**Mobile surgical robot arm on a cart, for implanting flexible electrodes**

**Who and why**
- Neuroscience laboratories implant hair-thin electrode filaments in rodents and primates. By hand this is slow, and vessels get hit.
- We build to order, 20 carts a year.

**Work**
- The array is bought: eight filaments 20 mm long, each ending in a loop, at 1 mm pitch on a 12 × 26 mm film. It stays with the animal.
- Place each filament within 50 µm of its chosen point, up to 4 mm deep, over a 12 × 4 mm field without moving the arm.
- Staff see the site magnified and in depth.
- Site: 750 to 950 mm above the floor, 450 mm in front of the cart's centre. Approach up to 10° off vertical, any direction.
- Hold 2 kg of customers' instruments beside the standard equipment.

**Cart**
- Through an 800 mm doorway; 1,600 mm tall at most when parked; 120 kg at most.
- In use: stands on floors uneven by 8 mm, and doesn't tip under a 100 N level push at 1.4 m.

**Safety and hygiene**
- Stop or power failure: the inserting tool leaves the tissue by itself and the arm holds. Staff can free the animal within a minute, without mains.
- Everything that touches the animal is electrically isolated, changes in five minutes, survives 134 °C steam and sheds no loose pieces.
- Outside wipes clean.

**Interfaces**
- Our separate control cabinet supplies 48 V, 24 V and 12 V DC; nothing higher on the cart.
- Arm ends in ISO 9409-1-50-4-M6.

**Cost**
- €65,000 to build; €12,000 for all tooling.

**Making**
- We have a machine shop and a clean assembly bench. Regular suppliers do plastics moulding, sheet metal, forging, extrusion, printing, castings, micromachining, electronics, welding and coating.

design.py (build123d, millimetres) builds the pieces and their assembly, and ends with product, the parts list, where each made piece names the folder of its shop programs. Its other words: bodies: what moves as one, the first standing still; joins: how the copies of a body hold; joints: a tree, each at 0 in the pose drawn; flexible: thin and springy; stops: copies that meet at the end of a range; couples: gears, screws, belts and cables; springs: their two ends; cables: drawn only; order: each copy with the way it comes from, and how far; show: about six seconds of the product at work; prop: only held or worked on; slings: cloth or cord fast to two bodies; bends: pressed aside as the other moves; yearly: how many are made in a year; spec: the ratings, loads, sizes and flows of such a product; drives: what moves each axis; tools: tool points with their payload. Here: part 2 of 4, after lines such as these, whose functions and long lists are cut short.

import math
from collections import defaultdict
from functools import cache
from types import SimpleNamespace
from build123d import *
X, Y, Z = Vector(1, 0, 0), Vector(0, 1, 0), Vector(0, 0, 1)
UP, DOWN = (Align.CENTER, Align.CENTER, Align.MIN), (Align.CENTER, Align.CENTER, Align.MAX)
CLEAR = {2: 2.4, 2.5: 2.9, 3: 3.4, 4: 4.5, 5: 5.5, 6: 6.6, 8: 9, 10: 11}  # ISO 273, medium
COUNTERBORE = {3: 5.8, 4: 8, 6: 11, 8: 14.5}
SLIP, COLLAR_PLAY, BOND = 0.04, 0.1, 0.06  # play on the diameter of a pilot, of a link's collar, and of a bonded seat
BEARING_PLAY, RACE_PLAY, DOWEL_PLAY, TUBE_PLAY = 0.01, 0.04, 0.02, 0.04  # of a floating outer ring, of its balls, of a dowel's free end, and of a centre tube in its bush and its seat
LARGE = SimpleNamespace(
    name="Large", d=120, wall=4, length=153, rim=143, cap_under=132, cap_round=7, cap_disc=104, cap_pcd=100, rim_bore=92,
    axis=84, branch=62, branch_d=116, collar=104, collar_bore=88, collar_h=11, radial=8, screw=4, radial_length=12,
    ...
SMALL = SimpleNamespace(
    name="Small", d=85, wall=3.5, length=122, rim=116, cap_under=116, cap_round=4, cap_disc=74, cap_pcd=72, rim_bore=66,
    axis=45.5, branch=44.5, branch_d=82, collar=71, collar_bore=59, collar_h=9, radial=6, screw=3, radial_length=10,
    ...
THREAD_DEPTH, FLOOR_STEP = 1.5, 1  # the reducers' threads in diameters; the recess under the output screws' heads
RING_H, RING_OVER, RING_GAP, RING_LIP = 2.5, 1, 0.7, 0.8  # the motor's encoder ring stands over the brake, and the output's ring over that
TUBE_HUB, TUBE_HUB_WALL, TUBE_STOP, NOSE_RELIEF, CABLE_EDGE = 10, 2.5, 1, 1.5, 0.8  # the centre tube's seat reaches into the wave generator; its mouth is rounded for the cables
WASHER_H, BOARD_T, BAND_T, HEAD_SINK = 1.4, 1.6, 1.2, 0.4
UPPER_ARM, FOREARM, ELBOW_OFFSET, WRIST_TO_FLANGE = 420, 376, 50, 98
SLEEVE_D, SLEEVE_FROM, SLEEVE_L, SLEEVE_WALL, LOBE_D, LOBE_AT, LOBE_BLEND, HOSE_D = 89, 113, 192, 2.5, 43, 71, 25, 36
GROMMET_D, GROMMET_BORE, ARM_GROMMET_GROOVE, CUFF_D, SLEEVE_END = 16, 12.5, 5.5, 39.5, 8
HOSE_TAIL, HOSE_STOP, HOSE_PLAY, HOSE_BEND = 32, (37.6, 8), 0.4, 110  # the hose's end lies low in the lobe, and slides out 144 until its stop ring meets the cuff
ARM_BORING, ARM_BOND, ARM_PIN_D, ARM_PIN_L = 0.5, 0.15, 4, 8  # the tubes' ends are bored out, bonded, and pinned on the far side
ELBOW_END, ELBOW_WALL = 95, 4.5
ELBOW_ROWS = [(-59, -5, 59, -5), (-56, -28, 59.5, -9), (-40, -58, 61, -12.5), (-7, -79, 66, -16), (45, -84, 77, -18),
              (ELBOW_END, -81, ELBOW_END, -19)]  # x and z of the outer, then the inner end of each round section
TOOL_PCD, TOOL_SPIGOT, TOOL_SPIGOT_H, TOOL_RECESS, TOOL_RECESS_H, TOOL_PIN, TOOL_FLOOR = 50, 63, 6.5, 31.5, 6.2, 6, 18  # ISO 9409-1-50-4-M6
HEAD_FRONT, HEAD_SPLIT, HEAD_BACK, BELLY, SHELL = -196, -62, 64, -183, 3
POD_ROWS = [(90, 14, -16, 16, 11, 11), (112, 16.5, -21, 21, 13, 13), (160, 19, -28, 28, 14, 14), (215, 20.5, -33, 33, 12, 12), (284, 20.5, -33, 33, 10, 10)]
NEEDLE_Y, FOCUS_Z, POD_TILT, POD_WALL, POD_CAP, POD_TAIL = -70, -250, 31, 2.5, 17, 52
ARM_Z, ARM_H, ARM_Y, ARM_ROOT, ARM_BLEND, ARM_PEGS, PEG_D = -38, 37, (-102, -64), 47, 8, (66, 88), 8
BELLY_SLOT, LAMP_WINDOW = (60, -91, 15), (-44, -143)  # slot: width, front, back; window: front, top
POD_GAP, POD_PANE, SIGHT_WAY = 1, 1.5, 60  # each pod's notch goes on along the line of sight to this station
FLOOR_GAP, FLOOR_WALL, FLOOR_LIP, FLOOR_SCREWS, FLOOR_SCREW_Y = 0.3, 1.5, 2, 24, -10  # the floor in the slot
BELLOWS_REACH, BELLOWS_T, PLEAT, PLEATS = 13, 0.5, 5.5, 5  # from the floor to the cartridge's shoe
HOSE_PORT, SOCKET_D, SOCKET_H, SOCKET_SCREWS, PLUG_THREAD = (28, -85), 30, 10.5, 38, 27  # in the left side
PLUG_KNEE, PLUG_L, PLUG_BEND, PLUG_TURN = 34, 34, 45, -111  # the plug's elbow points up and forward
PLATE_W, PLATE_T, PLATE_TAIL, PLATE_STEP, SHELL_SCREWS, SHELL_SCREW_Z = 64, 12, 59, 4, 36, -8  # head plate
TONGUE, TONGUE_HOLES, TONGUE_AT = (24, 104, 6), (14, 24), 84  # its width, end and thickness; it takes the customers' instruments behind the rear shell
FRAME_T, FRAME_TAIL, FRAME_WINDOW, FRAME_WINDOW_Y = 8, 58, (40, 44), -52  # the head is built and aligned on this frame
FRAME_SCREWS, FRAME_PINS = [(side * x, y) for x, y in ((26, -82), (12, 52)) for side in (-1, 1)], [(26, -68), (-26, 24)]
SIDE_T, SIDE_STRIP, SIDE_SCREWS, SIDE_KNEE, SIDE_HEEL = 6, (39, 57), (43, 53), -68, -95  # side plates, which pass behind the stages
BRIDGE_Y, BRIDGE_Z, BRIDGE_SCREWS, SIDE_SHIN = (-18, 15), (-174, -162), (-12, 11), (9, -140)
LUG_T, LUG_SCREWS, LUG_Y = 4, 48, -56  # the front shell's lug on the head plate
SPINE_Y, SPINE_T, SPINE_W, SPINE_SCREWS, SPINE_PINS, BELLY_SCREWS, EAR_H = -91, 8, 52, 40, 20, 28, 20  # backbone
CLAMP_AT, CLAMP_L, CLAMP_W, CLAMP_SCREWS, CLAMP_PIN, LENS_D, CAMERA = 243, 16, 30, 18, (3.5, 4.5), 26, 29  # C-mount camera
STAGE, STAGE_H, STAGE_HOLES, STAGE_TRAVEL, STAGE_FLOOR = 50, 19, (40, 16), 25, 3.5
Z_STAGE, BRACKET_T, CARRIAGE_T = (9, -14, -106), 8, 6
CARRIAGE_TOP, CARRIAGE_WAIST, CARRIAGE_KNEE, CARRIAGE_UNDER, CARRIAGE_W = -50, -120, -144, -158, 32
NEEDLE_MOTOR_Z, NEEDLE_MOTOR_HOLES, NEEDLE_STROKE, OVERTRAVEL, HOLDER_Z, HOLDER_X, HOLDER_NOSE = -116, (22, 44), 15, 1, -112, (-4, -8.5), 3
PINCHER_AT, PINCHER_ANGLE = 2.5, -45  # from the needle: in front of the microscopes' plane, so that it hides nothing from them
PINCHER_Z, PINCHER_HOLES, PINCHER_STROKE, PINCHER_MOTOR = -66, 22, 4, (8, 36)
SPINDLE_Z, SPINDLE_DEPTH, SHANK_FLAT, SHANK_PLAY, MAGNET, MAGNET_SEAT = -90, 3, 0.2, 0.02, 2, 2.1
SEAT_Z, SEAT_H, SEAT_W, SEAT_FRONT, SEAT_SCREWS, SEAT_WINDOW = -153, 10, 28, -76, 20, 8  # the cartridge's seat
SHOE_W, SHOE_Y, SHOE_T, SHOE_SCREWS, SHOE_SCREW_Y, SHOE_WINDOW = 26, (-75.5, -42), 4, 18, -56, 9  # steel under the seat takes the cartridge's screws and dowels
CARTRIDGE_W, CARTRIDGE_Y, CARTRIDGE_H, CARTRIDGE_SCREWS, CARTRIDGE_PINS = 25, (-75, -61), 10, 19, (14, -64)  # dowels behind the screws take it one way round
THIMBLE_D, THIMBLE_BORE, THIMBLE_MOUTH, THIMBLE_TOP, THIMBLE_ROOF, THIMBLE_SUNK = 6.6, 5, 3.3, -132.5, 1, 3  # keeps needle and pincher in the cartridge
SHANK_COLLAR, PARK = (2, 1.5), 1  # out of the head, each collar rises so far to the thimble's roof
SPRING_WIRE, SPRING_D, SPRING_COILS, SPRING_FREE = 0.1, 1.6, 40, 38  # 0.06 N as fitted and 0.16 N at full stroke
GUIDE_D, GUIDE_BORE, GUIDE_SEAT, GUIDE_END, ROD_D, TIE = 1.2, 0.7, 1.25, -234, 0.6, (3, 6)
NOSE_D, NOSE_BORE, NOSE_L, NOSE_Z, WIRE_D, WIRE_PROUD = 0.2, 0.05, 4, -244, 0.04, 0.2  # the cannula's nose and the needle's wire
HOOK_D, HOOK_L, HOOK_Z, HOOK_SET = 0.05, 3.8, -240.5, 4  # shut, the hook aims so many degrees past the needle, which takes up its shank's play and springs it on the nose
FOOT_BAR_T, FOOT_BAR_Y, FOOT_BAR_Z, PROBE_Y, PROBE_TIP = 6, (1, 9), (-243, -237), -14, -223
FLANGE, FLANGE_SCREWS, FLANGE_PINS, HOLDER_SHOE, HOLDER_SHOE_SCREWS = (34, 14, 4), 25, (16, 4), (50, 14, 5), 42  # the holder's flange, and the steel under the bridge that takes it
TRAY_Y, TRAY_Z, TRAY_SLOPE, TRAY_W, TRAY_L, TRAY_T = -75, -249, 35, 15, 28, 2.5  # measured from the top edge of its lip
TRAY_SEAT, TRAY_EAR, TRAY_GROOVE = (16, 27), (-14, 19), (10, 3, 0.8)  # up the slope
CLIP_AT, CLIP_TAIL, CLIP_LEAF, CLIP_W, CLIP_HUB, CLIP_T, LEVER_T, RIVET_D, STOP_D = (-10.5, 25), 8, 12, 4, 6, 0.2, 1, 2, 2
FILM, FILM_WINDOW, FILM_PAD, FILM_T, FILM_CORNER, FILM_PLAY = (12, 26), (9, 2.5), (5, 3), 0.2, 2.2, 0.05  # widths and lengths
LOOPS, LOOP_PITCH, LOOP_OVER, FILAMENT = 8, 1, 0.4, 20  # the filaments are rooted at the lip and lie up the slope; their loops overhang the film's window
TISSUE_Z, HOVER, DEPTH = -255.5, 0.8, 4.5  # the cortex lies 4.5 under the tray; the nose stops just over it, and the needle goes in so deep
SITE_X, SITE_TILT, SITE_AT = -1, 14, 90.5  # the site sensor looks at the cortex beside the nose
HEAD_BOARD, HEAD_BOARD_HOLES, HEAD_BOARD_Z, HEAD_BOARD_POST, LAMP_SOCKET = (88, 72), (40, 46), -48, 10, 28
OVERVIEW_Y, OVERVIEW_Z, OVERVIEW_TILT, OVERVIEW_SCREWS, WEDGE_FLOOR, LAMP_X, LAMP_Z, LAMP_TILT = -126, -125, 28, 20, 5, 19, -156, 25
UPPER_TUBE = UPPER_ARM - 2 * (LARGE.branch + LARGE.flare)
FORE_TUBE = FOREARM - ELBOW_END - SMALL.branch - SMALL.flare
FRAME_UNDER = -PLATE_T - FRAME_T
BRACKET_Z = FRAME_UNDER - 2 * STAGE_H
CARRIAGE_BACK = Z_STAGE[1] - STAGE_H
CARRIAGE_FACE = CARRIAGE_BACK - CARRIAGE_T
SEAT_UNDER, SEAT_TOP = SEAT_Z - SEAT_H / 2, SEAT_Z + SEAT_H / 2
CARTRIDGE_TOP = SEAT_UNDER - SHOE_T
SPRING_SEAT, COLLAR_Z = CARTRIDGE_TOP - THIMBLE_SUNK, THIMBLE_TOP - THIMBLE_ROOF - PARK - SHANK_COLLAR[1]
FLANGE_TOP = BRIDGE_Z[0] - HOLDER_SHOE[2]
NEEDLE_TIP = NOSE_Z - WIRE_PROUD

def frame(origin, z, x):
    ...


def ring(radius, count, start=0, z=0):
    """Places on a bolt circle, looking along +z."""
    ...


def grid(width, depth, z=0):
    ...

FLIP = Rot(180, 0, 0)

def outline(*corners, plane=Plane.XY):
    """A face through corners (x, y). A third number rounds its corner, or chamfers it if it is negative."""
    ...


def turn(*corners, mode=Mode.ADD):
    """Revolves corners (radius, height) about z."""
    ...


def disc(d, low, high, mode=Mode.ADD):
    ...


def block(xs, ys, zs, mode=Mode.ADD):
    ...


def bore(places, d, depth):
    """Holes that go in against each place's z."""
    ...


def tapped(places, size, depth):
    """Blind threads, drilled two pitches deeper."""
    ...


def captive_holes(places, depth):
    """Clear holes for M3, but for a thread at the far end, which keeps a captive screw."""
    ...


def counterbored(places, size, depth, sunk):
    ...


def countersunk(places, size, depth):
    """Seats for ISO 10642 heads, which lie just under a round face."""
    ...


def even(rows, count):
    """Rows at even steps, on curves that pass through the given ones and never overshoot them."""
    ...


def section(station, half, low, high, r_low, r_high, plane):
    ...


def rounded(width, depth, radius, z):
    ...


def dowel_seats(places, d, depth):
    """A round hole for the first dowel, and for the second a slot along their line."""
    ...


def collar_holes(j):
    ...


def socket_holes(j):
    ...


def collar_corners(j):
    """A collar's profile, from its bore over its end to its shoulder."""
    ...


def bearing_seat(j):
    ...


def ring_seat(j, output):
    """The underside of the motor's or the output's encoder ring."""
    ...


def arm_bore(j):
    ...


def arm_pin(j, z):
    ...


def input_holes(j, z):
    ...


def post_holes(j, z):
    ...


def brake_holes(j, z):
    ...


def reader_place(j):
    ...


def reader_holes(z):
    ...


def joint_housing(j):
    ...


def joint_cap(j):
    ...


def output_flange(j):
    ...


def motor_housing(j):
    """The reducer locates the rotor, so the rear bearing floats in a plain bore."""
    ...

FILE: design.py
def rotor_shaft(j):
    (journal, _, width), seat, pilot = j.bearing, (j.rotor_bore - BOND) / 2, (j.shaft_bore - SLIP) / 2
    stop, end, step = j.stack + j.stack_h + 2, ring_seat(j, False) + RING_H, j.input_pcd / 2 - COUNTERBORE[3] / 2 - 0.35
    hub, nose = (j.hub_d - SLIP) / 2, (j.ring_bore - BOND) / 2
    with BuildPart() as shaft:
        turn((j.hub_bore / 2, j.can_floor + width), (j.tube_d / 2 + 1, j.can_floor + width), (j.tube_d / 2 + 1, j.input_end - 2.5, -0.5), (pilot, j.input_end - 2.5, -0.5), (pilot, j.input_end), (seat, j.input_end, -0.5), (seat, stop), (seat + 1.5, stop), (seat + 1.5, stop + 2),
             (step, stop + 2), (step, bearing_seat(j)), (journal / 2, bearing_seat(j)), (journal / 2, j.can_floor + width + 0.5), (hub, j.can_floor + width + 1.5),
             (hub, end - RING_H), (nose, end - RING_H), (nose, end, -0.3), (j.hub_bore / 2, end))
        counterbored(input_holes(j, stop + 2), 3, stop + 2 - j.input_end, stop + 2 - j.input_end - 6)
        block((j.hub_d / 2 - j.hub_flat, j.hub_d), (-j.hub_d, j.hub_d), (j.can_end + 1, end), Mode.SUBTRACT)  # drives the brake's hub
    return shaft.part


def tube_bush(j):
    """Wrapped bush in the rotor shaft, which steadies the centre tube under its encoder ring. It is sold oversize, and drawn as it sits."""
    r, lead = j.tube_d / 2, 0.6 * math.tan(math.radians(20))
    with BuildPart() as bush:
        turn((r, 0, -0.2), (r + 1 - lead, 0), (r + 1, 0.6), (r + 1, j.bush - 0.6), (r + 1 - lead, j.bush), (r, j.bush, -0.2))
        slit = 0.05 + 0.008 * (r + 1)
        block((-slit, slit), (0, -j.tube_d), (0, j.bush), Mode.SUBTRACT)
    return bush.part


def bearing_ring(j, outer):
    journal, race, width = j.bearing
    with BuildPart() as part:
        disc(race if outer else j.inner_ring, 0, width)
        disc(j.inner_ring + 0.5 if outer else journal, 0, width, Mode.SUBTRACT)
        with Locations((0, 0, width / 2)):
            Torus((journal + race) / 4, (j.ball if outer else j.ball + RACE_PLAY) / 2, mode=Mode.ADD if outer else Mode.SUBTRACT)
    return part.part


def wave_washer(j):
    """Three waves between the bearing's outer ring and the brake, at their working height."""
    outer, inner, sheet = j.washer
    turns, wave = [math.radians(angle) for angle in range(0, 360, 10)], (WASHER_H - sheet) / 2
    rims = [Edge.make_spline([(d / 2 * math.cos(a), d / 2 * math.sin(a), wave + wave * math.cos(3 * a)) for a in turns], periodic=True) for d in (inner, outer)]
    with BuildPart() as washer:
        extrude(Face.make_surface_from_curves(*rims), sheet, dir=Z)
    return washer.part


def brake_body(j):
    r, hub, top = j.brake_d / 2, j.hub_d / 2 + 3.5, j.can_end + j.brake_h
    with BuildPart() as brake:
        turn((hub, j.can_end), (r, j.can_end), (r, top, -0.5), (hub, top), (hub, j.can_end + 5), (r - 3, j.can_end + 5), (r - 3, j.can_end + 2), (hub, j.can_end + 2))
        with Locations(*brake_holes(j, j.can_end)):
            Cylinder(4, 3, align=UP)
            with Locations((-3.5, 0, 0)):
                Box(7, 8, 3, align=UP)
        bore(brake_holes(j, j.can_end + 3), CLEAR[3], 3)
        bore([reader_place(j) * hole for hole in reader_holes(0)], 2, 5)
    return brake.part


def brake_disc(j):
    with BuildPart() as rotor_disc:
        disc(j.hub_d + 6, j.can_end + 1, j.can_end + j.brake_h + 0.8)
        disc(j.brake_d - 7, j.can_end + 2.2, j.can_end + 4.8)
        with BuildSketch(Plane.XY.offset(j.can_end)):
            Circle(j.hub_d / 2)
            with Locations((j.hub_d / 2 - j.hub_flat + 0.03, 0)):
                Rectangle(j.hub_d, j.hub_d, align=(Align.MIN, Align.CENTER), mode=Mode.SUBTRACT)
        extrude(amount=j.brake_h + 1, mode=Mode.SUBTRACT)
    return rotor_disc.part


def encoder_ring(j, output):
    """The motor's ring lies on its shaft's shoulder; the output's has a lip that lies on the centre tube's end."""
    low = ring_seat(j, output)
    with BuildPart() as magnet:
        disc(j.ring_d, low, low + RING_H)
        disc(j.tube_d if output else j.ring_bore, low, low + RING_H, Mode.SUBTRACT)
        if output:
            disc(j.tube_d + 4, low + RING_H, low + RING_H + RING_LIP)
            disc(j.tube_d - 2, low, low + RING_H + RING_LIP, Mode.SUBTRACT)
    return magnet.part


def make_encoder_reader():
    """One head with a sensor for each of the two rings."""
    with BuildPart() as reader:
        block((0, 8), (-7.5, 7.5), (0, 2))
        block((0, 3), (-5, 5), (2, 9))
        block((3, 8), (-2.5, 2.5), (2, 7))
        bore(reader_holes(2), CLEAR[2], 2)
    return reader.part


def centre_tube(j):
    """It is bonded in place, on the flange's shoulder, so that the bush holds it true while it cures."""
    r, hole, low, high = (j.tube_d - TUBE_PLAY) / 2, j.tube_d / 2 - 1, j.collar_h + FLOOR_STEP + TUBE_STOP, ring_seat(j, True) + RING_H
    with BuildPart() as tube:
        turn((hole, low), (r, low, -0.3), (r, high, -0.3), (hole, high))
    return tube.part


def driver_board(j):
    with BuildPart() as board:
        disc(j.board_d, 0, BOARD_T)
        block((j.board_flat, j.d), (-j.d, j.d), (0, BOARD_T), Mode.SUBTRACT)  # the leads pass here
        bore([Pos(0, 0, BOARD_T)], j.board_hole, BOARD_T)
        bore(post_holes(j, BOARD_T), 3.2, BOARD_T)
    return board.part


def arm_end(j):
    """Flared end of an arm tube: a socket for a collar, under the band, and a spigot that is bonded in the tube."""
    r, band, tube = j.branch_d / 2, j.skirt / 2 - 0.35, j.arm_d / 2
    spigot, deep = (arm_bore(j) - ARM_BOND) / 2, j.collar_h + 0.5
    with BuildPart() as end:
        turn((j.collar / 2, 0, -0.5), (band, 0), (band, j.collar_h), (band + BAND_T, j.collar_h), (band + BAND_T, j.collar_h + 3.5, 5), (tube + 0.5, j.flare - 3.5, 6), (tube + 0.5, j.flare),
             (spigot, j.flare), (spigot, j.flare + j.lap, -0.8), (spigot - 3.5, j.flare + j.lap), (spigot - 3.5, j.flare - 7), (j.collar / 2 - 3, deep), (j.collar / 2, deep))
        countersunk(socket_holes(j), j.screw, 8)
        bore([arm_pin(j, j.flare + j.lap / 2)], ARM_PIN_D, ARM_PIN_L + 2)
    return end.part


def band(j):
    with BuildPart() as rubber:
        disc(j.skirt - 0.7 + 2 * BAND_T, 0.2, j.collar_h - 0.2)
        disc(j.skirt - 0.7, 0, j.collar_h, Mode.SUBTRACT)
    return rubber.part


def arm_tube(j, length):
    """Its two pin holes are drilled in one jig, and keep the joints' axes parallel."""
    r, hole, seat, deep = j.arm_d / 2, j.arm_d / 2 - j.arm_wall, arm_bore(j) / 2, j.lap + 1
    with BuildPart() as tube:
        turn((seat, 0, -0.5), (r, 0), (r, length), (seat, length, -0.5), (seat, length - deep), (hole, length - deep), (hole, deep), (seat, deep))
        bore([arm_pin(j, z) for z in (j.lap / 2, length - j.lap / 2)], ARM_PIN_D, j.arm_wall + 1)
    return tube.part


def make_upper_arm_tube():
    with BuildPart() as tube:
        add(arm_tube(LARGE, UPPER_TUBE))
        bore([frame((-LARGE.arm_d / 2, 0, UPPER_TUBE / 2), -X, Y)], GROMMET_D, LARGE.arm_wall + 2)  # the head's harness leaves for the hose
    return tube.part


def make_forearm_tube():
    return arm_tube(SMALL, FORE_TUBE)


def sleeve_section(inset, z):
    """The arm's circle and the hose's lobe, whose flanks blend into it."""
    with BuildSketch(Plane.XY.offset(z)) as shape:
        with Locations((-LOBE_AT / 2, 0)):
            SlotCenterToCenter(LOBE_AT, LOBE_D - 2 * inset)
        Circle(SLEEVE_D / 2 - inset)
        fillet(shape.vertices().filter_by_position(Axis.X, -SLEEVE_D / 2, 0), LOBE_BLEND + inset)
    return shape.sketch


def make_sleeve():
    with BuildPart() as sleeve:
        extrude(sleeve_section(0, 0), SLEEVE_L, dir=Z)
        fillet(sleeve.edges().filter_by(Plane.XY), 1)
        extrude(sleeve_section(SLEEVE_WALL, SLEEVE_END), SLEEVE_L - 2 * SLEEVE_END, dir=Z, mode=Mode.SUBTRACT)
        bore([Pos(0, 0, SLEEVE_L)], LARGE.arm_d + 0.3, SLEEVE_L)  # sanded to fit
        bore([Pos(-LOBE_AT, 0, SLEEVE_L)], HOSE_D + 0.6, SLEEVE_L)
        bore([Pos(-LOBE_AT, 0, SLEEVE_L)], CUFF_D + 0.3, SLEEVE_END)
    return sleeve.part


def make_hose_cuff():
    """The hose slides through it, over a rounded mouth."""
    r = (HOSE_D + HOSE_PLAY) / 2
    with BuildPart() as cuff:
        turn((r, 0, 1.2), (CUFF_D / 2, 0), (CUFF_D / 2, -SLEEVE_END, -0.4), (r, -SLEEVE_END))
    return cuff.part


def make_hose_stop():
    """Its ribs, which catch in the hose's end, are left out"""
    d, length = HOSE_STOP
    with BuildPart() as stop:
        turn((HOSE_D / 2, 0), (d / 2, 0, -0.3), (d / 2, length), (HOSE_D / 2, length))
    return stop.part


def elbow_body(inset=0):
    """The bend from the elbow's collar to the forearm, or with an inset the room in it."""
    rounds = []
    for x1, z1, x0, z0 in even(ELBOW_ROWS, 13):
        across = Vector(x0 - x1, 0, z0 - z1)
        plane = Plane(((x0 + x1) / 2, 0, (z0 + z1) / 2), x_dir=across, z_dir=Y.cross(across))
        rounds.append(Wire([Edge.make_circle(across.length / 2 - inset, plane, start, start + 90) for start in range(0, 360, 90)]))
    return Solid.make_loft(rounds)


ELBOW_NOSE = frame((ELBOW_END, 0, -ELBOW_OFFSET), X, Z)
ELBOW_BORE = SMALL.arm_d - 2 * SMALL.arm_wall - 10


def elbow_room(stock=0):
    with BuildPart() as room:
        add(elbow_body(ELBOW_WALL))
        disc(LARGE.collar_bore - 2 * stock, -8, LARGE.collar_h + 2, Mode.ADD)
        block((ELBOW_END - 6, ELBOW_END + 1), (-40, 40), (-90, -10), Mode.SUBTRACT)
        with Locations(ELBOW_NOSE * Pos(0, 0, -10)):
            Cylinder(ELBOW_BORE / 2, SMALL.lap + 12, align=UP)
    return room.part


def make_elbow():
    j, spigot = LARGE, (arm_bore(SMALL) - ARM_BOND) / 2
    rim, under = ELBOW_ROWS[0][2:]
    with BuildPart() as elbow:
        add(elbow_body())
        turn(*collar_corners(j), (rim + 0.5, 0), (rim + 0.5, under - 0.5), (j.collar_bore / 2, under - 0.5))
        revolve(outline((0, 0), (spigot, 0), (spigot, SMALL.lap, -0.8), (0, SMALL.lap), plane=Plane(ELBOW_NOSE * Plane.XZ.location)), Axis(ELBOW_NOSE.position, X))
        add(elbow_room(), mode=Mode.SUBTRACT)
        bore(collar_holes(j), j.screw, 10)
        bore([ELBOW_NOSE * arm_pin(SMALL, SMALL.lap / 2)], ARM_PIN_D, ARM_PIN_L + 2)
    return elbow.part


def make_tool_flange():
    j, face = SMALL, SMALL.axis - WRIST_TO_FLANGE
    with BuildPart() as flange:
        turn(*collar_corners(j), (j.d / 2, 0, -0.3), (j.d / 2, face + TOOL_SPIGOT_H, 1.5), (TOOL_SPIGOT / 2, face + TOOL_SPIGOT_H), (TOOL_SPIGOT / 2, face, -1), (TOOL_RECESS / 2, face, -1),
             (TOOL_RECESS / 2, face + TOOL_RECESS_H), (10, face + TOOL_RECESS_H), (10, face + TOOL_FLOOR), (j.collar_bore / 2, face + TOOL_FLOOR))
        tapped([hole * FLIP for hole in ring(TOOL_PCD / 2, 4, 45, face)], 6, 9)
        bore([Pos(0, TOOL_PCD / 2, face) * FLIP], TOOL_PIN, 8)
        bore(collar_holes(j), j.screw, 8)
    return flange.part


def make_large_housing():
    return joint_housing(LARGE)


def make_small_housing():
    return joint_housing(SMALL)


def make_large_cap():
    return joint_cap(LARGE)


def make_small_cap():
    return joint_cap(SMALL)


def make_large_output_flange():
    return output_flange(LARGE)


def make_small_output_flange():
    return output_flange(SMALL)


def make_large_motor_housing():
    return motor_housing(LARGE)


def make_small_motor_housing():
    return motor_housing(SMALL)


def make_large_rotor_shaft():
    return rotor_shaft(LARGE)


def make_small_rotor_shaft():
    return rotor_shaft(SMALL)


def make_large_centre_tube():
    return centre_tube(LARGE)


def make_small_centre_tube():
    return centre_tube(SMALL)


def make_large_driver_board():
    return driver_board(LARGE)


def make_small_driver_board():
    return driver_board(SMALL)


def make_large_arm_end():
    return arm_end(LARGE)


def make_small_arm_end():
    return arm_end(SMALL)


def make_large_band():
    return band(LARGE)


def make_small_band():
    return band(SMALL)


# Head

HEAD_PLANE = Plane((0, 0, 0), x_dir=-X, z_dir=Y)
FOCUS = Vector(0, NEEDLE_Y, FOCUS_Z)
Y_STAGE = frame((0, 0, FRAME_UNDER), -Z, Y)
X_STAGE = frame((0, 0, FRAME_UNDER - STAGE_H), -Z, -X)
Z_STAGE_PLACE = frame(Z_STAGE, -Y, Z)
SPINE_FACE, SPINE_FOOT = SPINE_Y - SPINE_T, BELLY + SHELL + FLOOR_LIP
HOLDER_FACE = CARRIAGE_FACE - 17
FRAME_Z, SIDE_X = FRAME_UNDER + FRAME_T / 2, PLATE_W / 2 + SIDE_T
TRAY = Pos(0, TRAY_Y, TRAY_Z) * Rot(TRAY_SLOPE, 0, 0)
CLIP = TRAY * Pos(*CLIP_AT)
CLIP_STOP = Pos(*CLIP_AT) * Pos((CLIP_W + STOP_D) / 2, -(CLIP_W + STOP_D) / 2)  # on the tray: the leaf meets it shut, and the lever open
TOOLS = Pos(0, NEEDLE_Y) * Rot(0, 0, PINCHER_ANGLE)  # on the needle, with x toward the pincher
THIMBLE = TOOLS * Pos(PINCHER_AT / 2, 0)
PINCHER_X, PINCHER_Y, _ = (TOOLS * Pos(PINCHER_AT, 0)).position
FLANGE_PLACE = Pos(0, sum(FOOT_BAR_Y) / 2, FLANGE_TOP)
GLAND = Pos(0, 0, PLUG_KNEE) * Rot(0, PLUG_BEND, 0)
SITE_SENSOR = Pos(SITE_X, NEEDLE_Y, NOSE_Z - HOVER) * Rot(-SITE_TILT, 0, 0) * Pos(0, 0, SITE_AT)
OVERVIEW = frame((0, OVERVIEW_Y, OVERVIEW_Z), -Y, X) * Rot(OVERVIEW_TILT, 0, 0)


def facing(x, y, z):
    """A place that looks toward the head's front."""
    return frame((x, y, z), -Y, X)


def sideways(x, y, z):
    """A place that looks out of the nearer side."""
    return frame((x, y, z), X if x > 0 else -X, Y)


def side_view(place, y=0, z=0):
    """The y and z of a point of a place."""
    return tuple((place * Pos(0, y, z)).position)[1:]


def pod_plane(side):
    """Along a camera's line of sight, from the needle's tip; x points outward and down."""
    s, c = math.sin(math.radians(POD_TILT)), math.cos(math.radians(POD_TILT))
    return Plane(FOCUS, x_dir=(side * c, 0, -s), z_dir=(side * s, 0, c))


def on_pod(across, along):
    """The x and z of a point in the right pod."""
    point = pod_plane(1).from_local_coords((across, 0, along))
    return point.X, point.Z


def clamp_holes(side, y):
    return [facing(side * x, y, z) for x, z in (on_pod(k * CLAMP_SCREWS / 2, CLAMP_AT) for k in (-1, 1))]


def clamp_place(side):
    """The middle of a camera's clamp, with z along the lens and y toward the head's back."""
    return frame(pod_plane(side).from_local_coords((0, 0, CLAMP_AT)), pod_plane(side).z_dir, Y.cross(pod_plane(side).z_dir))


def clamp_pins(y):
    """In the clamp's own place."""
    return [facing(side * CLAMP_PIN[0], y - NEEDLE_Y, side * CLAMP_PIN[1]) for side in (-1, 1)]


def base_holes(z):
    return grid(*STAGE_HOLES, z)


def table_holes(z):
    return grid(*STAGE_HOLES[::-1], z)


def spine_holes(y):
    return [facing(x, y, FRAME_Z) for x in (-SPINE_SCREWS / 2, 0, SPINE_SCREWS / 2)]


def frame_holes(z):
    return [Pos(x, y, z) * FLIP for x, y in FRAME_SCREWS]


def frame_pins(z):
    return [Pos(x, y, z) for x, y in FRAME_PINS]


def side_holes(x):
    return [sideways(x, y, FRAME_Z) for y in SIDE_SCREWS]


def bridge_holes(x):
    return [sideways(x, y, sum(BRIDGE_Z) / 2) for y in BRIDGE_SCREWS]


def head_socket_holes(z):
    return ring(SOCKET_SCREWS / 2, 2, -45, z)


def row(apart, y, z):
    """Two places side by side, looking up."""
    return [Pos(side * apart / 2, y, z) for side in (-1, 1)]


def underneath(places):
    return [place * FLIP for place in places]


def plan(width, ys, radius, z):
    """A rounded rectangle from front to back, on the head's middle."""
    return Pos(0, sum(ys) / 2) * rounded(width, ys[1] - ys[0], radius, z)


def seat_holes(y):
    return [frame((side * SEAT_SCREWS / 2, y, SEAT_Z), Y, X) for side in (-1, 1)]


def cartridge_holes(z):
    return row(CARTRIDGE_SCREWS, NEEDLE_Y, z)


def cartridge_pins(z):
    return row(*CARTRIDGE_PINS, z)


def shoe_holes(z):
    return row(SHOE_SCREWS, SHOE_SCREW_Y, z)


def floor_holes(z):
    return underneath(row(FLOOR_SCREWS, FLOOR_SCREW_Y, z))


def guide_holes(z):
    """In the tools' place."""
    return [Pos(x, 0, z) for x in (0, PINCHER_AT)]


def overview_holes(z):
    return [Pos(side * (CAMERA + 9) / 2, 0, z) for side in (-1, 1)]


def shell_holes(y):
    return [frame((side * SHELL_SCREWS / 2, y, SHELL_SCREW_Z), Y, X) for side in (-1, 1)]


def belly_holes(z):
    return [Pos(side * BELLY_SCREWS / 2, SPINE_Y - SPINE_T / 2, z) * FLIP for side in (-1, 1)]


def lug_holes(z):
    return [Pos(side * LUG_SCREWS / 2, LUG_Y, z) for side in (-1, 1)]


def pair(x, y, z, apart):
    return [facing(x + side * apart / 2, y, z) for side in (-1, 1)]


def lamp_place(side):
    return facing(side * LAMP_X, SPINE_FACE, LAMP_Z)


def make_head_plate():
    """It stays on the tool flange; the head comes off it in one, by four screws from below."""
    half, front = PLATE_W / 2, SPINE_Y + 1
    with BuildPart() as plate:
        extrude(outline((-half, front), (half, front), (half, PLATE_TAIL, 6), (-half, PLATE_TAIL, 6)), -PLATE_T)
        block((-half, half), (half, PLATE_TAIL), (-PLATE_STEP, 0), Mode.SUBTRACT)  # under the rear shell's deck
        width, end, thickness = TONGUE
        extrude(outline((-width / 2, PLATE_TAIL - 1), (width / 2, PLATE_TAIL - 1), (width / 2, end, 6), (-width / 2, end, 6), plane=Plane.XY.offset(-PLATE_T)), thickness)
        bore([Pos(0, TONGUE_AT) * hole for hole in grid(*TONGUE_HOLES, thickness - PLATE_T)], 4, thickness)
        turn((0, 0), ((TOOL_RECESS - SLIP) / 2, 0), ((TOOL_RECESS - SLIP) / 2, 3, -0.4), (0, 3))
        counterbored([hole * FLIP for hole in ring(TOOL_PCD / 2, 4, 45, -PLATE_T)], 6, PLATE_T, 6.5)
        bore([Pos(0, TOOL_PCD / 2, 0)], TOOL_PIN + 0.1, PLATE_T)
        bore(lug_holes(0), 3, PLATE_T)
        bore(frame_holes(-PLATE_T), 4, PLATE_T)
        bore(frame_pins(0), 4 + DOWEL_PLAY, PLATE_T)
        tapped(shell_holes(PLATE_TAIL), 3, 8)
    return plate.part


def make_head_frame():
    half = PLATE_W / 2
    with BuildPart() as plate:
        extrude(outline((-half, SPINE_Y), (half, SPINE_Y), (half, FRAME_TAIL), (-half, FRAME_TAIL), plane=Plane.XY.offset(FRAME_UNDER)), FRAME_T)
        extrude(Pos(0, FRAME_WINDOW_Y) * rounded(*FRAME_WINDOW, 7, FRAME_UNDER), FRAME_T, mode=Mode.SUBTRACT)
        bore(frame_holes(FRAME_UNDER), CLEAR[4], FRAME_T)
        bore(frame_pins(-PLATE_T), 4, FRAME_T)
        bore([Y_STAGE * hole for hole in base_holes(0)], 3, FRAME_T)
        tapped(spine_holes(SPINE_Y) + side_holes(half) + side_holes(-half), 4, 10)
        bore(pair(0, SPINE_Y, FRAME_Z, SPINE_PINS), 3, 5)
    return plate.part


def make_side_plate():
    """In the left one's place. Both have the holes for the hose's socket."""
    (strip, back), (toe, heel), (under, top), front = SIDE_STRIP, BRIDGE_Y, BRIDGE_Z, SIDE_SHIN[0]
    with BuildPart() as plate:
        extrude(outline((strip, -PLATE_T, 1), (back, -PLATE_T, 1), (back, SIDE_HEEL, 10), (heel, under, 2), (toe, under, 2), (toe, top, 3), (*SIDE_SHIN, 10),
                        (front, SIDE_KNEE, 6), (strip, SIDE_KNEE, 3), plane=Plane.YZ.offset(-SIDE_X)), SIDE_T)
        bore(side_holes(-SIDE_X), CLEAR[4], SIDE_T)
        bore(bridge_holes(-SIDE_X), CLEAR[3], SIDE_T)
        bore([sideways(-SIDE_X, *HOSE_PORT) * hole for hole in head_socket_holes(0)], 3, SIDE_T)
        bore([sideways(-SIDE_X, *HOSE_PORT)], SOCKET_D - 6, SIDE_T)
    return plate.part


def make_bridge():
    """Carries the height sensor, the floor and the holder's shoe, and insulates them from the head. None of its screws is undone in use."""
    half, (under, top) = PLATE_W / 2, BRIDGE_Z
    with BuildPart() as bridge:
        block((-half, half), BRIDGE_Y, BRIDGE_Z)
        tapped(bridge_holes(half) + bridge_holes(-half), 3, 12)
        bore(row(HOLDER_SHOE_SCREWS, FLANGE_PLACE.position.Y, top), CLEAR[3], top - under)
        bore([Pos(0, PROBE_Y, under) * FLIP, *floor_holes(under)], 3, top - under)
    return bridge.part


def make_holder_shoe():
    """From the flange's face. It has the threads and dowel holes that are used at every operation."""
    width, depth, thickness = HOLDER_SHOE
    with BuildPart() as shoe:
        extrude(rounded(width, depth, 2, 0), thickness)
        bore(row(HOLDER_SHOE_SCREWS, 0, thickness) + row(FLANGE_SCREWS, 0, thickness), 3, thickness)
        dowel_seats(row(*FLANGE_PINS, thickness), 2, thickness)
    return shoe.part


def make_head_socket():
    with BuildPart() as socket:
        disc(SOCKET_D, 0, SOCKET_H)
        with BuildSketch():
            SlotCenterToCenter(SOCKET_SCREWS, 7, rotation=-45)
        extrude(amount=3)
        bore([Pos(0, 0, SOCKET_H)], PLUG_THREAD, 7)
        bore(head_socket_holes(3), CLEAR[3], 3)
    return socket.part


def make_hose_plug():
    """It goes in through the rear shell, and its gland grips the hose, so the hose pulls on the frame and not on the shell."""
    nose, r, gland = SOCKET_H - 6, HOSE_D / 2, PLUG_L - 12
    with BuildPart(mode=Mode.PRIVATE) as outlet:
        turn((0, -r), (r, -r), (r, gland), (r + 3, gland, -0.5), (r + 3, PLUG_L, -1), (r + 0.1, PLUG_L), (r + 0.1, gland + 2), (0, gland + 2))
        split(bisect_by=Plane(Rot(0, -PLUG_BEND / 2, 0)))
    with BuildPart() as plug:
        turn((0, nose), (PLUG_THREAD / 2, nose, -0.8), (PLUG_THREAD / 2, SOCKET_H), (r, SOCKET_H, -0.5), (r, PLUG_KNEE + r), (0, PLUG_KNEE + r))
        split(bisect_by=Plane(Pos(0, 0, PLUG_KNEE) * Rot(0, PLUG_BEND / 2, 0)), keep=Keep.BOTTOM)
        add(GLAND * outlet.part)
    return plug.part


def make_backbone():
    half, low, high = SPINE_W / 2, ARM_Z - EAR_H / 2, ARM_Z + EAR_H / 2
    ear = [(half, low, 6), (on_pod(-14, CLAMP_AT - 7)[0], low, 6), (*on_pod(14, CLAMP_AT - 7), 2), (*on_pod(14, CLAMP_AT + 7), 2), (*on_pod(-12, CLAMP_AT + 7), 2), (ARM_PEGS[1] + 10, high, 6), (half, high, 6)]
    right = [(half, SPINE_FOOT, 3), *ear, (half, 1 - PLATE_T, 2)]
    with BuildPart() as spine:
        extrude(outline(*right, *[(-x, *rest) for x, *rest in right[::-1]], plane=Plane.XZ.offset(-SPINE_Y)), SPINE_T)
        bore(spine_holes(SPINE_FACE) + clamp_holes(1, SPINE_FACE) + clamp_holes(-1, SPINE_FACE), CLEAR[4], SPINE_T)
        bore(clamp_holes(1, SPINE_FACE) + clamp_holes(-1, SPINE_FACE), COUNTERBORE[4], 4.2)
        bore([clamp_place(side) * hole for side in (-1, 1) for hole in clamp_pins(SPINE_FACE)], 2 + DOWEL_PLAY, SPINE_T)
        bore(pair(0, SPINE_FACE, FRAME_Z, SPINE_PINS), 3 + DOWEL_PLAY, SPINE_T)
        bore([facing(side * x, SPINE_FACE, ARM_Z) for x in ARM_PEGS for side in (-1, 1)], PEG_D, SPINE_T)
        bore([facing(0, SPINE_FACE, HEAD_BOARD_Z) * hole for hole in grid(*HEAD_BOARD_HOLES)], 3, SPINE_T)
        bore(pair(0, SPINE_FACE, OVERVIEW_Z, OVERVIEW_SCREWS) + [lamp_place(side) for side in (-1, 1)], 3, SPINE_T)
        tapped(belly_holes(SPINE_FOOT), 3, 8)
    return spine.part


def stage_rail(play):
    """Section of the table's rails, with the crossed rollers' vees."""
    side = [(18.7 + play, 7.4 - play), (18.7 + play, 8.4 - play), (20.3 + play, 10), (18.7 + play, 11.6 + play), (18.7 + play, 13)]
    return outline(*side, *[(-y, z) for y, z in side[::-1]], plane=Plane.YZ)


def make_stage_base():
    """Crossed roller stage with a fine screw, a folded stepper motor and a glass scale."""
    half = STAGE / 2
    with BuildPart() as base:
        Box(STAGE, STAGE, 12.6, align=UP)
        extrude(stage_rail(0.1), half, both=True, mode=Mode.SUBTRACT)
        for side in (-1, 1):
            block((side * (STAGE_TRAVEL / 2 + 5), side * half), (-4, 4), (7, 12.6))  # bearing blocks
        with Locations(frame((0, 0, 10), X, Y)):
            Cylinder(1.5, STAGE - 2)  # screw
        block((-half, 8 - half), (half, half + 19), (0, 12.6))  # belt case
        block((8 - half, 16), (half + 1, half + 19), (0, 18))  # motor
        counterbored(base_holes(7.3), 3, 7.3, 7.3 - STAGE_FLOOR)
    return base.part


def make_stage_table():
    with BuildPart() as table:
        extrude(stage_rail(0), STAGE / 2, both=True)
        block((-STAGE, STAGE), (-12.5, 12.5), (0, 13), Mode.SUBTRACT)
        block((-STAGE / 2, STAGE / 2), (-STAGE / 2, STAGE / 2), (13, STAGE_H))
        block((-5, 5), (-4, 4), (7.6, 13))  # nut
        bore([frame((5, 0, 10), X, Y)], 3.2, 10)
        bore(base_holes(STAGE_H), 6.2, STAGE_H)
        bore(table_holes(STAGE_H), 3, 6)
    return table.part

def make_stage_bracket():
    x, y, z = Z_STAGE
    half, under = STAGE / 2, BRACKET_Z - BRACKET_T
    with BuildPart() as bracket:
        extrude(outline((-half, BRACKET_Z), (half, BRACKET_Z), (half, under), (y + BRACKET_T, under, 6), (y + BRACKET_T, z - half), (y, z - half), (y, under, 4.5), (-half, under), plane=Plane.YZ.offset(-14)), 38)
        bore([X_STAGE * hole for hole in table_holes(STAGE_H + BRACKET_T + 4)], CLEAR[3], BRACKET_T + 4)
        bore([X_STAGE * hole for hole in table_holes(STAGE_H + BRACKET_T + 4)], COUNTERBORE[3], 8.5)
        bore([Z_STAGE_PLACE * hole for hole in base_holes(0)], 3, BRACKET_T)
    return bracket.part


def needle_motor_holes(y):
    return [facing(-4, y, NEEDLE_MOTOR_Z) * hole for hole in grid(*NEEDLE_MOTOR_HOLES)]


def make_carriage():
    half, wide = CARRIAGE_W / 2, Z_STAGE[0] + STAGE / 2
    with BuildPart() as plate:
        extrude(outline((-half - 4, CARRIAGE_TOP, 3), (wide, CARRIAGE_TOP, 3), (wide, CARRIAGE_WAIST, 3), (half, CARRIAGE_WAIST, 6), (half, CARRIAGE_UNDER, 3), (-half, CARRIAGE_UNDER, 3), (-half - 4, CARRIAGE_KNEE, 10),
                        plane=Plane.XZ.offset(-CARRIAGE_BACK)), CARRIAGE_T)
        counterbored([Z_STAGE_PLACE * hole for hole in table_holes(STAGE_H + CARRIAGE_T)], 3, CARRIAGE_T, 3.2)
        bore(pair(PINCHER_X, CARRIAGE_FACE, PINCHER_Z, PINCHER_HOLES), 3, CARRIAGE_T)
        bore(seat_holes(CARRIAGE_BACK), CLEAR[3], CARRIAGE_T)
        bore(needle_motor_holes(CARRIAGE_FACE), 2, CARRIAGE_T)
    return plate.part


def slider_rail(play):
    return outline((-8 - play, HOLDER_FACE + 4), (play, HOLDER_FACE + 4), (2 + play, HOLDER_FACE + 8 + play), (-10 - play, HOLDER_FACE + 8 + play))


def make_needle_motor():
    """Voice coil stage with its guide, scale and return spring. A stroke is braked short of both stops."""
    top, under = HOLDER_Z + 10 + OVERTRAVEL, HOLDER_Z - 10 - NEEDLE_STROKE - OVERTRAVEL
    with BuildPart() as motor:
        block((-18, 10), (CARRIAGE_FACE, CARRIAGE_FACE - 3), (NEEDLE_MOTOR_Z - 26, NEEDLE_MOTOR_Z + 26))
        block((-12.5, 4.5), (CARRIAGE_FACE, HOLDER_FACE + 4.2), (NEEDLE_MOTOR_Z - 26, NEEDLE_MOTOR_Z + 26))
        extrude(Pos(0, 0, under) * slider_rail(0.1), top - under, mode=Mode.SUBTRACT)
        bore(needle_motor_holes(CARRIAGE_FACE - 3), CLEAR[2], 3)
    return motor.part


def holder_holes(y):
    return [facing(x, y, HOLDER_Z) for x in HOLDER_X]


def make_needle_slider():
    with BuildPart() as slider:
        extrude(Pos(0, 0, HOLDER_Z - 10) * slider_rail(0), 20)
        block((-12, 4), (HOLDER_FACE + 4, HOLDER_FACE), (HOLDER_Z - 10, HOLDER_Z + 10))
        bore(holder_holes(HOLDER_FACE), 2, 5)
    return slider.part


def make_needle_holder():
    """Insulates the needle from its motor. The magnet takes the shank with 0.2 N, against 0.02 N as it is snatched back."""
    front, side = NEEDLE_Y - HOLDER_NOSE, PINCHER_AT - 0.6
    with BuildPart() as holder:
        block((-11.5, side), (HOLDER_FACE, front), (HOLDER_Z - 2.5, HOLDER_Z + 2.5))
        split(bisect_by=Plane(TOOLS * frame((side, 0, 0), X, Y)), keep=Keep.BOTTOM)  # the pincher passes this corner
        bore(holder_holes(front), CLEAR[2], HOLDER_FACE - front)
        bore([Pos(0, NEEDLE_Y, HOLDER_Z + 2.5)], GUIDE_BORE, 5)
        bore([Pos(0, NEEDLE_Y, HOLDER_Z + 2.5)], MAGNET_SEAT, MAGNET)
        with Locations((0, NEEDLE_Y, HOLDER_Z - 2.5)):
            Cone(1.1, 0.3, 0.8, align=UP, mode=Mode.SUBTRACT)  # leads the shank in
    return holder.part


def make_needle():
    """Tungsten-rhenium wire in a steel shank, which stays in the cannula; the etched ledge that takes a loop is left out"""
    root, top = NOSE_Z + NOSE_L + 1.3 + NEEDLE_STROKE, HOLDER_Z + 2.5 - MAGNET
    with BuildPart() as needle:
        turn((0, NEEDLE_TIP), (WIRE_D / 2, NEEDLE_TIP), (WIRE_D / 2, root), (ROD_D / 2, root + 1), (ROD_D / 2, top, -0.15), (0, top))
    return needle.part


def make_cannula():
    """Goes on from the needle's guide tube, and guides the wire itself to its tip."""
    neck = NOSE_Z + NOSE_L
    with BuildPart() as cannula:
        turn((NOSE_BORE / 2, NOSE_Z), (NOSE_D / 2, NOSE_Z), (NOSE_D / 2, neck), (GUIDE_D / 2, neck + 0.6), (GUIDE_D / 2, GUIDE_END), (GUIDE_BORE / 2 + 0.1, GUIDE_END),
             (GUIDE_BORE / 2 + 0.05, GUIDE_END - 0.3), (GUIDE_BORE / 2 + 0.05, neck + 1), (NOSE_BORE / 2, neck + 0.3))
    return cannula.part


def sled_rail(play):
    y = CARRIAGE_FACE - 13
    return outline((PINCHER_X - 3 - play, y), (PINCHER_X + 3 + play, y), (PINCHER_X + 5 + play, y + 4 + play), (PINCHER_X - 5 - play, y + 4 + play))


def make_pincher_lift():
    """Miniature piezo stage."""
    with BuildPart() as lift:
        block((PINCHER_X - 7, PINCHER_X + 7), (CARRIAGE_FACE, CARRIAGE_FACE - 12.8), (PINCHER_Z - 14, PINCHER_Z + 14))
        block((PINCHER_X - 15, PINCHER_X + 15), (CARRIAGE_FACE, CARRIAGE_FACE - 3), (PINCHER_Z - 6, PINCHER_Z + 6))
        extrude(Pos(0, 0, PINCHER_Z - 6 - PINCHER_STROKE) * sled_rail(0.1), 16 + PINCHER_STROKE, mode=Mode.SUBTRACT)
        bore(pair(PINCHER_X, CARRIAGE_FACE - 3, PINCHER_Z, PINCHER_HOLES), CLEAR[3], 3)
    return lift.part


def make_pincher_sled():
    with BuildPart() as sled:
        extrude(Pos(0, 0, PINCHER_Z - 6) * sled_rail(0), 16)
        block((PINCHER_X - 6, PINCHER_X + 6), (CARRIAGE_FACE - 13, PINCHER_Y - 5.5), (PINCHER_Z - 6, PINCHER_Z + 10))
        bore([Pos(PINCHER_X, PINCHER_Y, PINCHER_Z + 10)], PINCHER_MOTOR[0] + BOND, 16)
    return sled.part


def make_pincher_motor():
    with BuildPart() as motor:
        disc(PINCHER_MOTOR[0], PINCHER_Z - 10, PINCHER_Z - 10 + PINCHER_MOTOR[1])
        disc(2.1, PINCHER_Z - 10, PINCHER_Z - 4, Mode.SUBTRACT)
        disc(5.1, PINCHER_Z - 4.1, PINCHER_Z + 4.1, Mode.SUBTRACT)
    return motor.part


def make_pincher_spindle():
    """Its socket has a flat, which clocks the hook. After a change of cartridge it turns until the shank's spring pushes the shank home."""
    socket, mouth, floor = (ROD_D + SHANK_PLAY) / 2, SPINDLE_Z + 1, SPINDLE_Z + SPINDLE_DEPTH
    with BuildPart() as spindle:
        turn((0, PINCHER_Z + 4), (2.5, PINCHER_Z + 4), (2.5, PINCHER_Z - 4), (1, PINCHER_Z - 4), (1, PINCHER_Z - 12), (2, PINCHER_Z - 12), (2, SPINDLE_Z), (1.3, SPINDLE_Z), (socket, mouth),
             (socket, floor), (0, floor))
        block((socket - SHANK_FLAT, 1), (-0.5, 0.5), (mouth, floor))
    return spindle.part


def make_pincher():
    """Tungsten wire in a steel shank. Open, it points back and to the right; shut, it sweeps the filament against the cannula's nose with 2 mN."""
    top = SPINDLE_Z + SPINDLE_DEPTH
    with BuildPart() as pincher:
        turn((0, HOOK_Z - 0.1), (0.1, HOOK_Z - 0.1), (0.1, HOOK_Z + 1), (ROD_D / 2, HOOK_Z + 3), (ROD_D / 2, top - 0.6), (0.15, top), (0, top))
        block((ROD_D / 2 - SHANK_FLAT, 1), (-1, 1), (SPINDLE_Z, top), Mode.SUBTRACT)
        with Locations(Rot(0, 0, HOOK_SET) * frame((0, 0, HOOK_Z), Y, X)):
            Cylinder(HOOK_D / 2, HOOK_L, align=UP)
    return pincher.part


def make_cartridge_seat():
    """Insulates the cartridge's shoe from the carriage. None of its screws is undone in use."""
    with BuildPart() as seat:
        block((-SEAT_W / 2, SEAT_W / 2), (SEAT_FRONT, CARRIAGE_FACE), (SEAT_UNDER, SEAT_TOP))
        tapped(seat_holes(CARRIAGE_FACE), 3, 12)
        bore(shoe_holes(SEAT_TOP) + cartridge_holes(SEAT_TOP) + cartridge_pins(SEAT_TOP), CLEAR[3], SEAT_H)
        bore([THIMBLE * Pos(0, 0, SEAT_TOP)], SEAT_WINDOW, SEAT_H)
        bore([SITE_SENSOR], SEAT_WINDOW, SEAT_H)  # spot face
        bore([SITE_SENSOR * FLIP], 4, 2 * SEAT_H)
    return seat.part


def make_cartridge_shoe():
    """It has the threads and dowel holes that are used at every operation, and its rim takes the bellows."""
    y, z = side_view(SITE_SENSOR)
    with BuildPart() as shoe:
        extrude(plan(SHOE_W, SHOE_Y, 2, CARTRIDGE_TOP), SHOE_T)
        bore(shoe_holes(SEAT_UNDER) + cartridge_holes(SEAT_UNDER), 3, SHOE_T)
        dowel_seats(cartridge_pins(SEAT_UNDER), 2, SHOE_T)
        bore([THIMBLE * Pos(0, 0, SEAT_UNDER)], THIMBLE_D + 0.2, SHOE_T)
        bore([Pos(SITE_X, y - (z - SEAT_UNDER + SHOE_T / 2) * math.tan(math.radians(SITE_TILT)), SEAT_UNDER)], SHOE_WINDOW, SHOE_T)
    return shoe.part


def make_site_sensor():
    with BuildPart() as probe:
        turn((0, 7), (2, 7, -0.4), (2, 0), (3.5, 0), (3.5, -22, -0.5), (0, -22))
    return probe.part


def make_cartridge():
    """With its tubes, thimble, needle and pincher it is one sterile set, which is changed from below by two screws."""
    with BuildPart() as cartridge:
        extrude(plan(CARTRIDGE_W, CARTRIDGE_Y, 2, CARTRIDGE_TOP), -CARTRIDGE_H)
        captive_holes(cartridge_holes(CARTRIDGE_TOP), CARTRIDGE_H)
        bore(cartridge_pins(CARTRIDGE_TOP), 2, CARTRIDGE_H)
        bore([THIMBLE * Pos(0, 0, CARTRIDGE_TOP)], THIMBLE_D, THIMBLE_SUNK)
        bore([TOOLS * hole for hole in guide_holes(CARTRIDGE_TOP)], GUIDE_SEAT, CARTRIDGE_H)
    return cartridge.part


def make_thimble():
    """The shanks pass its roof and their collars don't. Out of the head, the springs hold the needle's tip inside the cannula and the hook clear of the tie."""
    r, roof = (THIMBLE_D - BOND) / 2, THIMBLE_TOP - THIMBLE_ROOF
    with BuildPart() as thimble:
        turn((THIMBLE_BORE / 2, SPRING_SEAT), (r, SPRING_SEAT, -0.3), (r, THIMBLE_TOP, -0.8), (THIMBLE_MOUTH / 2, THIMBLE_TOP), (THIMBLE_MOUTH / 2, roof), (THIMBLE_BORE / 2, roof))
    return thimble.part


def make_shank_collar():
    d, length = SHANK_COLLAR
    with BuildPart() as collar:
        disc(d, 0, length)
        disc(GUIDE_BORE, 0, length, Mode.SUBTRACT)
    return collar.part


def make_shank_spring():
    """It stands round the end of a guide tube, and pushes a shank up into its drive."""
    with BuildPart() as spring:
        disc(SPRING_D, 0, COLLAR_Z - SPRING_SEAT)
        disc(SPRING_D - 2 * SPRING_WIRE, 0, COLLAR_Z - SPRING_SEAT, Mode.SUBTRACT)
    return spring.part


def make_guide_tube():
    with BuildPart() as tube:
        disc(GUIDE_D, GUIDE_END, CARTRIDGE_TOP)
        disc(GUIDE_BORE, GUIDE_END, CARTRIDGE_TOP, Mode.SUBTRACT)
    return tube.part


def make_tube_tie():
    """Holds the tubes' lower ends at their distance, and the cannula in line."""
    width, height = TIE
    with BuildPart() as tie:
        extrude(facing(PINCHER_AT / 2, 0, GUIDE_END) * rounded(PINCHER_AT + width, height, 0.5, 0), width / 2, both=True)
        bore(guide_holes(GUIDE_END + height / 2), GUIDE_SEAT, height)
    return tie.part


def make_electrode_holder():
    """Hangs from the frame and carries the film's tray, so that the stages take the needle from loop to loop, and never move it toward the brain."""
    (sole, instep), (front, back), top = FOOT_BAR_Z, FOOT_BAR_Y, FLANGE_TOP - FLANGE[2]
    low, high = (side_view(TRAY, along, -TRAY_T) for along in TRAY_SEAT)
    with BuildPart() as bar:
        extrude(outline((front, top), (back, top), (-4, sole, 4), (low[0], sole), low, (*high, 0.5), (high[0] + 3, instep, 1), (-10, instep, 2), plane=Plane.YZ), FOOT_BAR_T / 2, both=True)
        bore([Pos(0, PROBE_Y, instep)], 2, instep - sole)  # the height sensor looks through
    return bar.part


def make_holder_flange():
    """Its dowels stand behind its screws, and take it one way round."""
    width, depth, thickness = FLANGE
    with BuildPart() as flange:
        extrude(rounded(width, depth, 2, 0), -thickness)
        captive_holes(row(FLANGE_SCREWS, 0, 0), thickness)
        bore(row(*FLANGE_PINS, 0), 2, thickness)
    return flange.part


def film_outline(play, front):
    half, end, corner = FILM[0] / 2 + play, FILM[1] + play, FILM_CORNER + play
    return outline((-half, front), (half, front), (half, end, corner), (-half, end, corner), plane=Plane.XY.offset(-FILM_T))


def film_window(width, length):
    return Pos(0, FILAMENT + FILM_WINDOW[1] / 2) * rounded(width, length, length / 2 - 0.2, 0)


def make_film_tray():
    """From its lip, up the slope. The film lies in a channel that is open at the lip, and a groove under the loops spares the needle."""
    half, (side, under), (*groove, deep) = TRAY_W / 2, TRAY_EAR, TRAY_GROOVE
    with BuildPart() as tray:
        extrude(outline((-half, 0, 1), (half, 0, 1), (half, TRAY_L, 1), (side, TRAY_L, 2), (side, under, 2), (-half, under, 2.5)), -TRAY_T)
        extrude(film_outline(FILM_PLAY, -1), FILM_T, mode=Mode.SUBTRACT)
        extrude(film_window(*groove), -deep, mode=Mode.SUBTRACT)
        bore([Pos(*CLIP_AT)], RIVET_D + 0.1, TRAY_T)
        bore([CLIP_STOP], STOP_D, TRAY_T)
    return tray.part


def clip_plate(reach, thickness):
    """A hub with a tail, in whose eye forceps take it."""
    extrude(Pos((reach - CLIP_TAIL) / 2, 0) * rounded(reach + CLIP_TAIL, CLIP_W, 1.5, 0), thickness)
    disc(CLIP_HUB, 0, thickness)
    bore([Pos(0, 0, thickness)], RIVET_D + 0.1, thickness)
    bore([Pos(CLIP_W / 2 - CLIP_TAIL, 0, thickness)], CLIP_W / 2, thickness)


def make_film_clip():
    """A flat leaf, which the film's pad lifts by 0.2; it presses with 2 N, and swings off the film."""
    with BuildPart() as clip:
        clip_plate(CLIP_LEAF, CLIP_T)
    return clip.part


def make_clip_lever():
    """Spot-welded on the leaf, it stiffens its hub and tail."""
    with BuildPart() as lever:
        clip_plate(0, LEVER_T)
    return lever.part


def loop_place(k):
    """In the tray's place, from the left."""
    return Pos((k - (LOOPS - 1) / 2) * LOOP_PITCH, FILAMENT + LOOP_OVER)


def make_electrode_film():
    """Leads run from the pad down both margins to the lip. From there the filaments lie up the carrier, and are peeled back over their roots."""
    with BuildPart() as film:
        extrude(film_outline(0, 0), FILM_T)
        extrude(film_window(*FILM_WINDOW), -FILM_T, mode=Mode.SUBTRACT)
        extrude(Pos(0, FILM[1] - FILM_PAD[1] / 2) * rounded(*FILM_PAD, 1, 0), 0.2, taper=60)  # its ramps lift the clip
        with BuildSketch():
            with Locations(*map(loop_place, range(LOOPS))):
                with Locations((0, 0.15 - LOOP_OVER)):
                    Rectangle(0.3, 2 * LOOP_OVER)
                Circle(0.06, mode=Mode.SUBTRACT)
        extrude(amount=-0.02)
    return film.part


def make_height_sensor():
    """It stays in the head, and the holder comes and goes behind it."""
    tip = PROBE_TIP - BRIDGE_Z[0]
    with BuildPart() as probe:
        turn((0, 8), (1.5, 8), (1.5, 0), (2.8, 0), (2.8, tip + 28), (1.4, tip + 24), (1.4, tip + 2), (0.5, tip), (0, tip))
    return probe.part


def make_camera_clamp():
    half, face, back = CLAMP_W / 2, SPINE_Y - NEEDLE_Y, LENS_D / 2 + 10
    with BuildPart() as clamp:
        extrude(outline((-half, face), (half, face), (half + 1, 6, 10), (7, LENS_D / 2 + 3, 3.5), (7, back, 1), (-7, back, 1), (-7, LENS_D / 2 + 3, 3.5), (-half - 1, 6, 10)), CLAMP_L / 2, both=True)
        bore([Pos(0, 0, CLAMP_L / 2)], LENS_D, CLAMP_L)
        block((-0.75, 0.75), (0, back), (-CLAMP_L, CLAMP_L), Mode.SUBTRACT)
        tapped(pair(0, face, 0, CLAMP_SCREWS), 4, 7.5)
        bore(clamp_pins(SPINE_Y), 2, 5)
        bore([frame((7, back - 3.5, 0), X, Y)], CLEAR[3], 7)
        bore([frame((0, back - 3.5, 0), X, Y)], 3, 7)
    return clamp.part


def make_microscope():
    """C-mount camera with its zoom tube and long-distance objective, from the clamp's middle."""
    with BuildPart() as camera:
        turn((0, -130), (8, -130, -1), (8, -88), (11, -82), (11, -50), (LENS_D / 2, -48), (LENS_D / 2, CLAMP_L / 2), (0, CLAMP_L / 2))
        extrude(rounded(CAMERA, CAMERA, 3, CLAMP_L / 2), CAMERA)
    return camera.part


def make_camera_wedge():
    """Aims the overview camera at the site."""
    high, low = side_view(OVERVIEW, 8), side_view(OVERVIEW, -8)
    with BuildPart() as wedge:
        extrude(outline((SPINE_FACE, high[1]), (*high, 0.8), (*low, 0.8), (SPINE_FACE, low[1]), plane=Plane.YZ), CAMERA / 2 + 8.5, both=True)
        counterbored(pair(0, SPINE_FACE - 35, OVERVIEW_Z, OVERVIEW_SCREWS), 3, 35, 35 - WEDGE_FLOOR)
        tapped([OVERVIEW * hole for hole in overview_holes(0)], 3, 7)
    return wedge.part


def make_overview_camera():
    with BuildPart() as camera:
        extrude(rounded(CAMERA, CAMERA, 3, 0), CAMERA)
        extrude(rounded(CAMERA + 17, 12, 3, 0), 3)
        bore(overview_holes(3), CLEAR[3], 3)
        with Locations(frame((0, -CAMERA / 2, CAMERA / 2), -Y, X)):
            Cylinder(10, 32, align=UP)
    return camera.part


def make_spot_lamp():
    with BuildPart() as lamp:
        block((-5, 5), (-15, 4), (0, 3))
        block((-4, 4), (-15, -8), (3, 9))
        with Locations(Pos(0, -12, 13) * Rot(90 + LAMP_TILT, 0, 0)):
            Cylinder(5, 12)
        bore([Pos(0, 0, 3)], CLEAR[3], 3)
    return lamp.part


def make_head_board():
    with BuildPart() as board:
        extrude(rounded(*HEAD_BOARD, 4, 0), BOARD_T)
        bore(grid(*HEAD_BOARD_HOLES, BOARD_T), 3.2, BOARD_T)
    return board.part


def open_belly():
    """Cuts the slot for the floor, and the notches in which the pods' noses lie. These go on into the slot, so that no wall stands before the microscopes."""
    width, *ends = BELLY_SLOT
    extrude(plan(width, ends, 4, BELLY - 1), 2 * SHELL, mode=Mode.SUBTRACT)
    rows = [(SIGHT_WAY, *POD_ROWS[0][1:]), *even(POD_ROWS, 12)[:5]]
    for side in (-1, 1):
        loft([section(station, half + POD_GAP, low - POD_GAP, high + POD_GAP, r + POD_GAP, r + POD_GAP, pod_plane(side)) for station, half, low, high, r, _ in rows], ruled=True, mode=Mode.SUBTRACT)


def round_shoe(offset, z):
    return plan(SHOE_W + 2 * offset, (SHOE_Y[0] - offset, SHOE_Y[1] + offset), 2 + offset / 8, z)


def make_head_floor():
    """Closes the slot; its lip is clamped between front shell and backbone. Its walls and cheeks box in the way to each microscope, and the bellows closes its opening."""
    width, front, back = BELLY_SLOT
    half, front, back, inside = width / 2 - FLOOR_GAP, front + FLOOR_GAP, back - FLOOR_GAP, BELLY + SHELL
    station, across, _, along = POD_ROWS[0][:4]
    nose, ahead, behind = station - POD_PANE - POD_GAP, NEEDLE_Y - along - POD_GAP, NEEDLE_Y + along + POD_GAP
    x, z = on_pod(-across, nose)
    wall = [(half - FLOOR_WALL, inside), (half, inside), (half, inside + 1), (x, z), (x - FLOOR_WALL, z)]
    cheek = [(half, inside + 1), (half + 7, inside + 3.5), on_pod(-4, nose), (x, z)]
    with BuildPart() as floor:
        extrude(plan(2 * half, (front, back), 4, BELLY), SHELL)
        extrude(plan(2 * half, (BRIDGE_Y[0], back), 4, BELLY), BRIDGE_Z[0] - BELLY)
        extrude(plan(SPINE_W - 2, (SPINE_FACE, front + 2), 1, inside), FLOOR_LIP)
        bore(belly_holes(inside), CLEAR[3], FLOOR_LIP)
        for side in (-1, 1):
            extrude(outline(*[(side * x, z) for x, z in wall], plane=Plane.XZ.offset(FLOOR_GAP - BRIDGE_Y[0])), BRIDGE_Y[0] - FLOOR_GAP - ahead, dir=-Y)
            for y in (ahead, behind - FLOOR_WALL):
                extrude(outline(*[(side * x, z) for x, z in cheek], plane=Plane.XZ.offset(-y)), FLOOR_WALL, dir=Y)
        extrude(round_shoe(BELLOWS_REACH, BELLY), SHELL, mode=Mode.SUBTRACT)
        for (width, depth, thickness), way_ in ((HOLDER_SHOE, Z), (FLANGE, -Z)):
            extrude(FLANGE_PLACE * rounded(width + 2 * FLOOR_GAP, depth + 2 * FLOOR_GAP, 2, -FLOOR_GAP), thickness + FLOOR_GAP, dir=way_, mode=Mode.SUBTRACT)
        bore([Pos(0, PROBE_Y, BRIDGE_Z[0])], 6.2, BRIDGE_Z[0] - BELLY)
        bore(floor_holes(BELLY), CLEAR[3], BRIDGE_Z[0] - BELLY)
    return floor.part
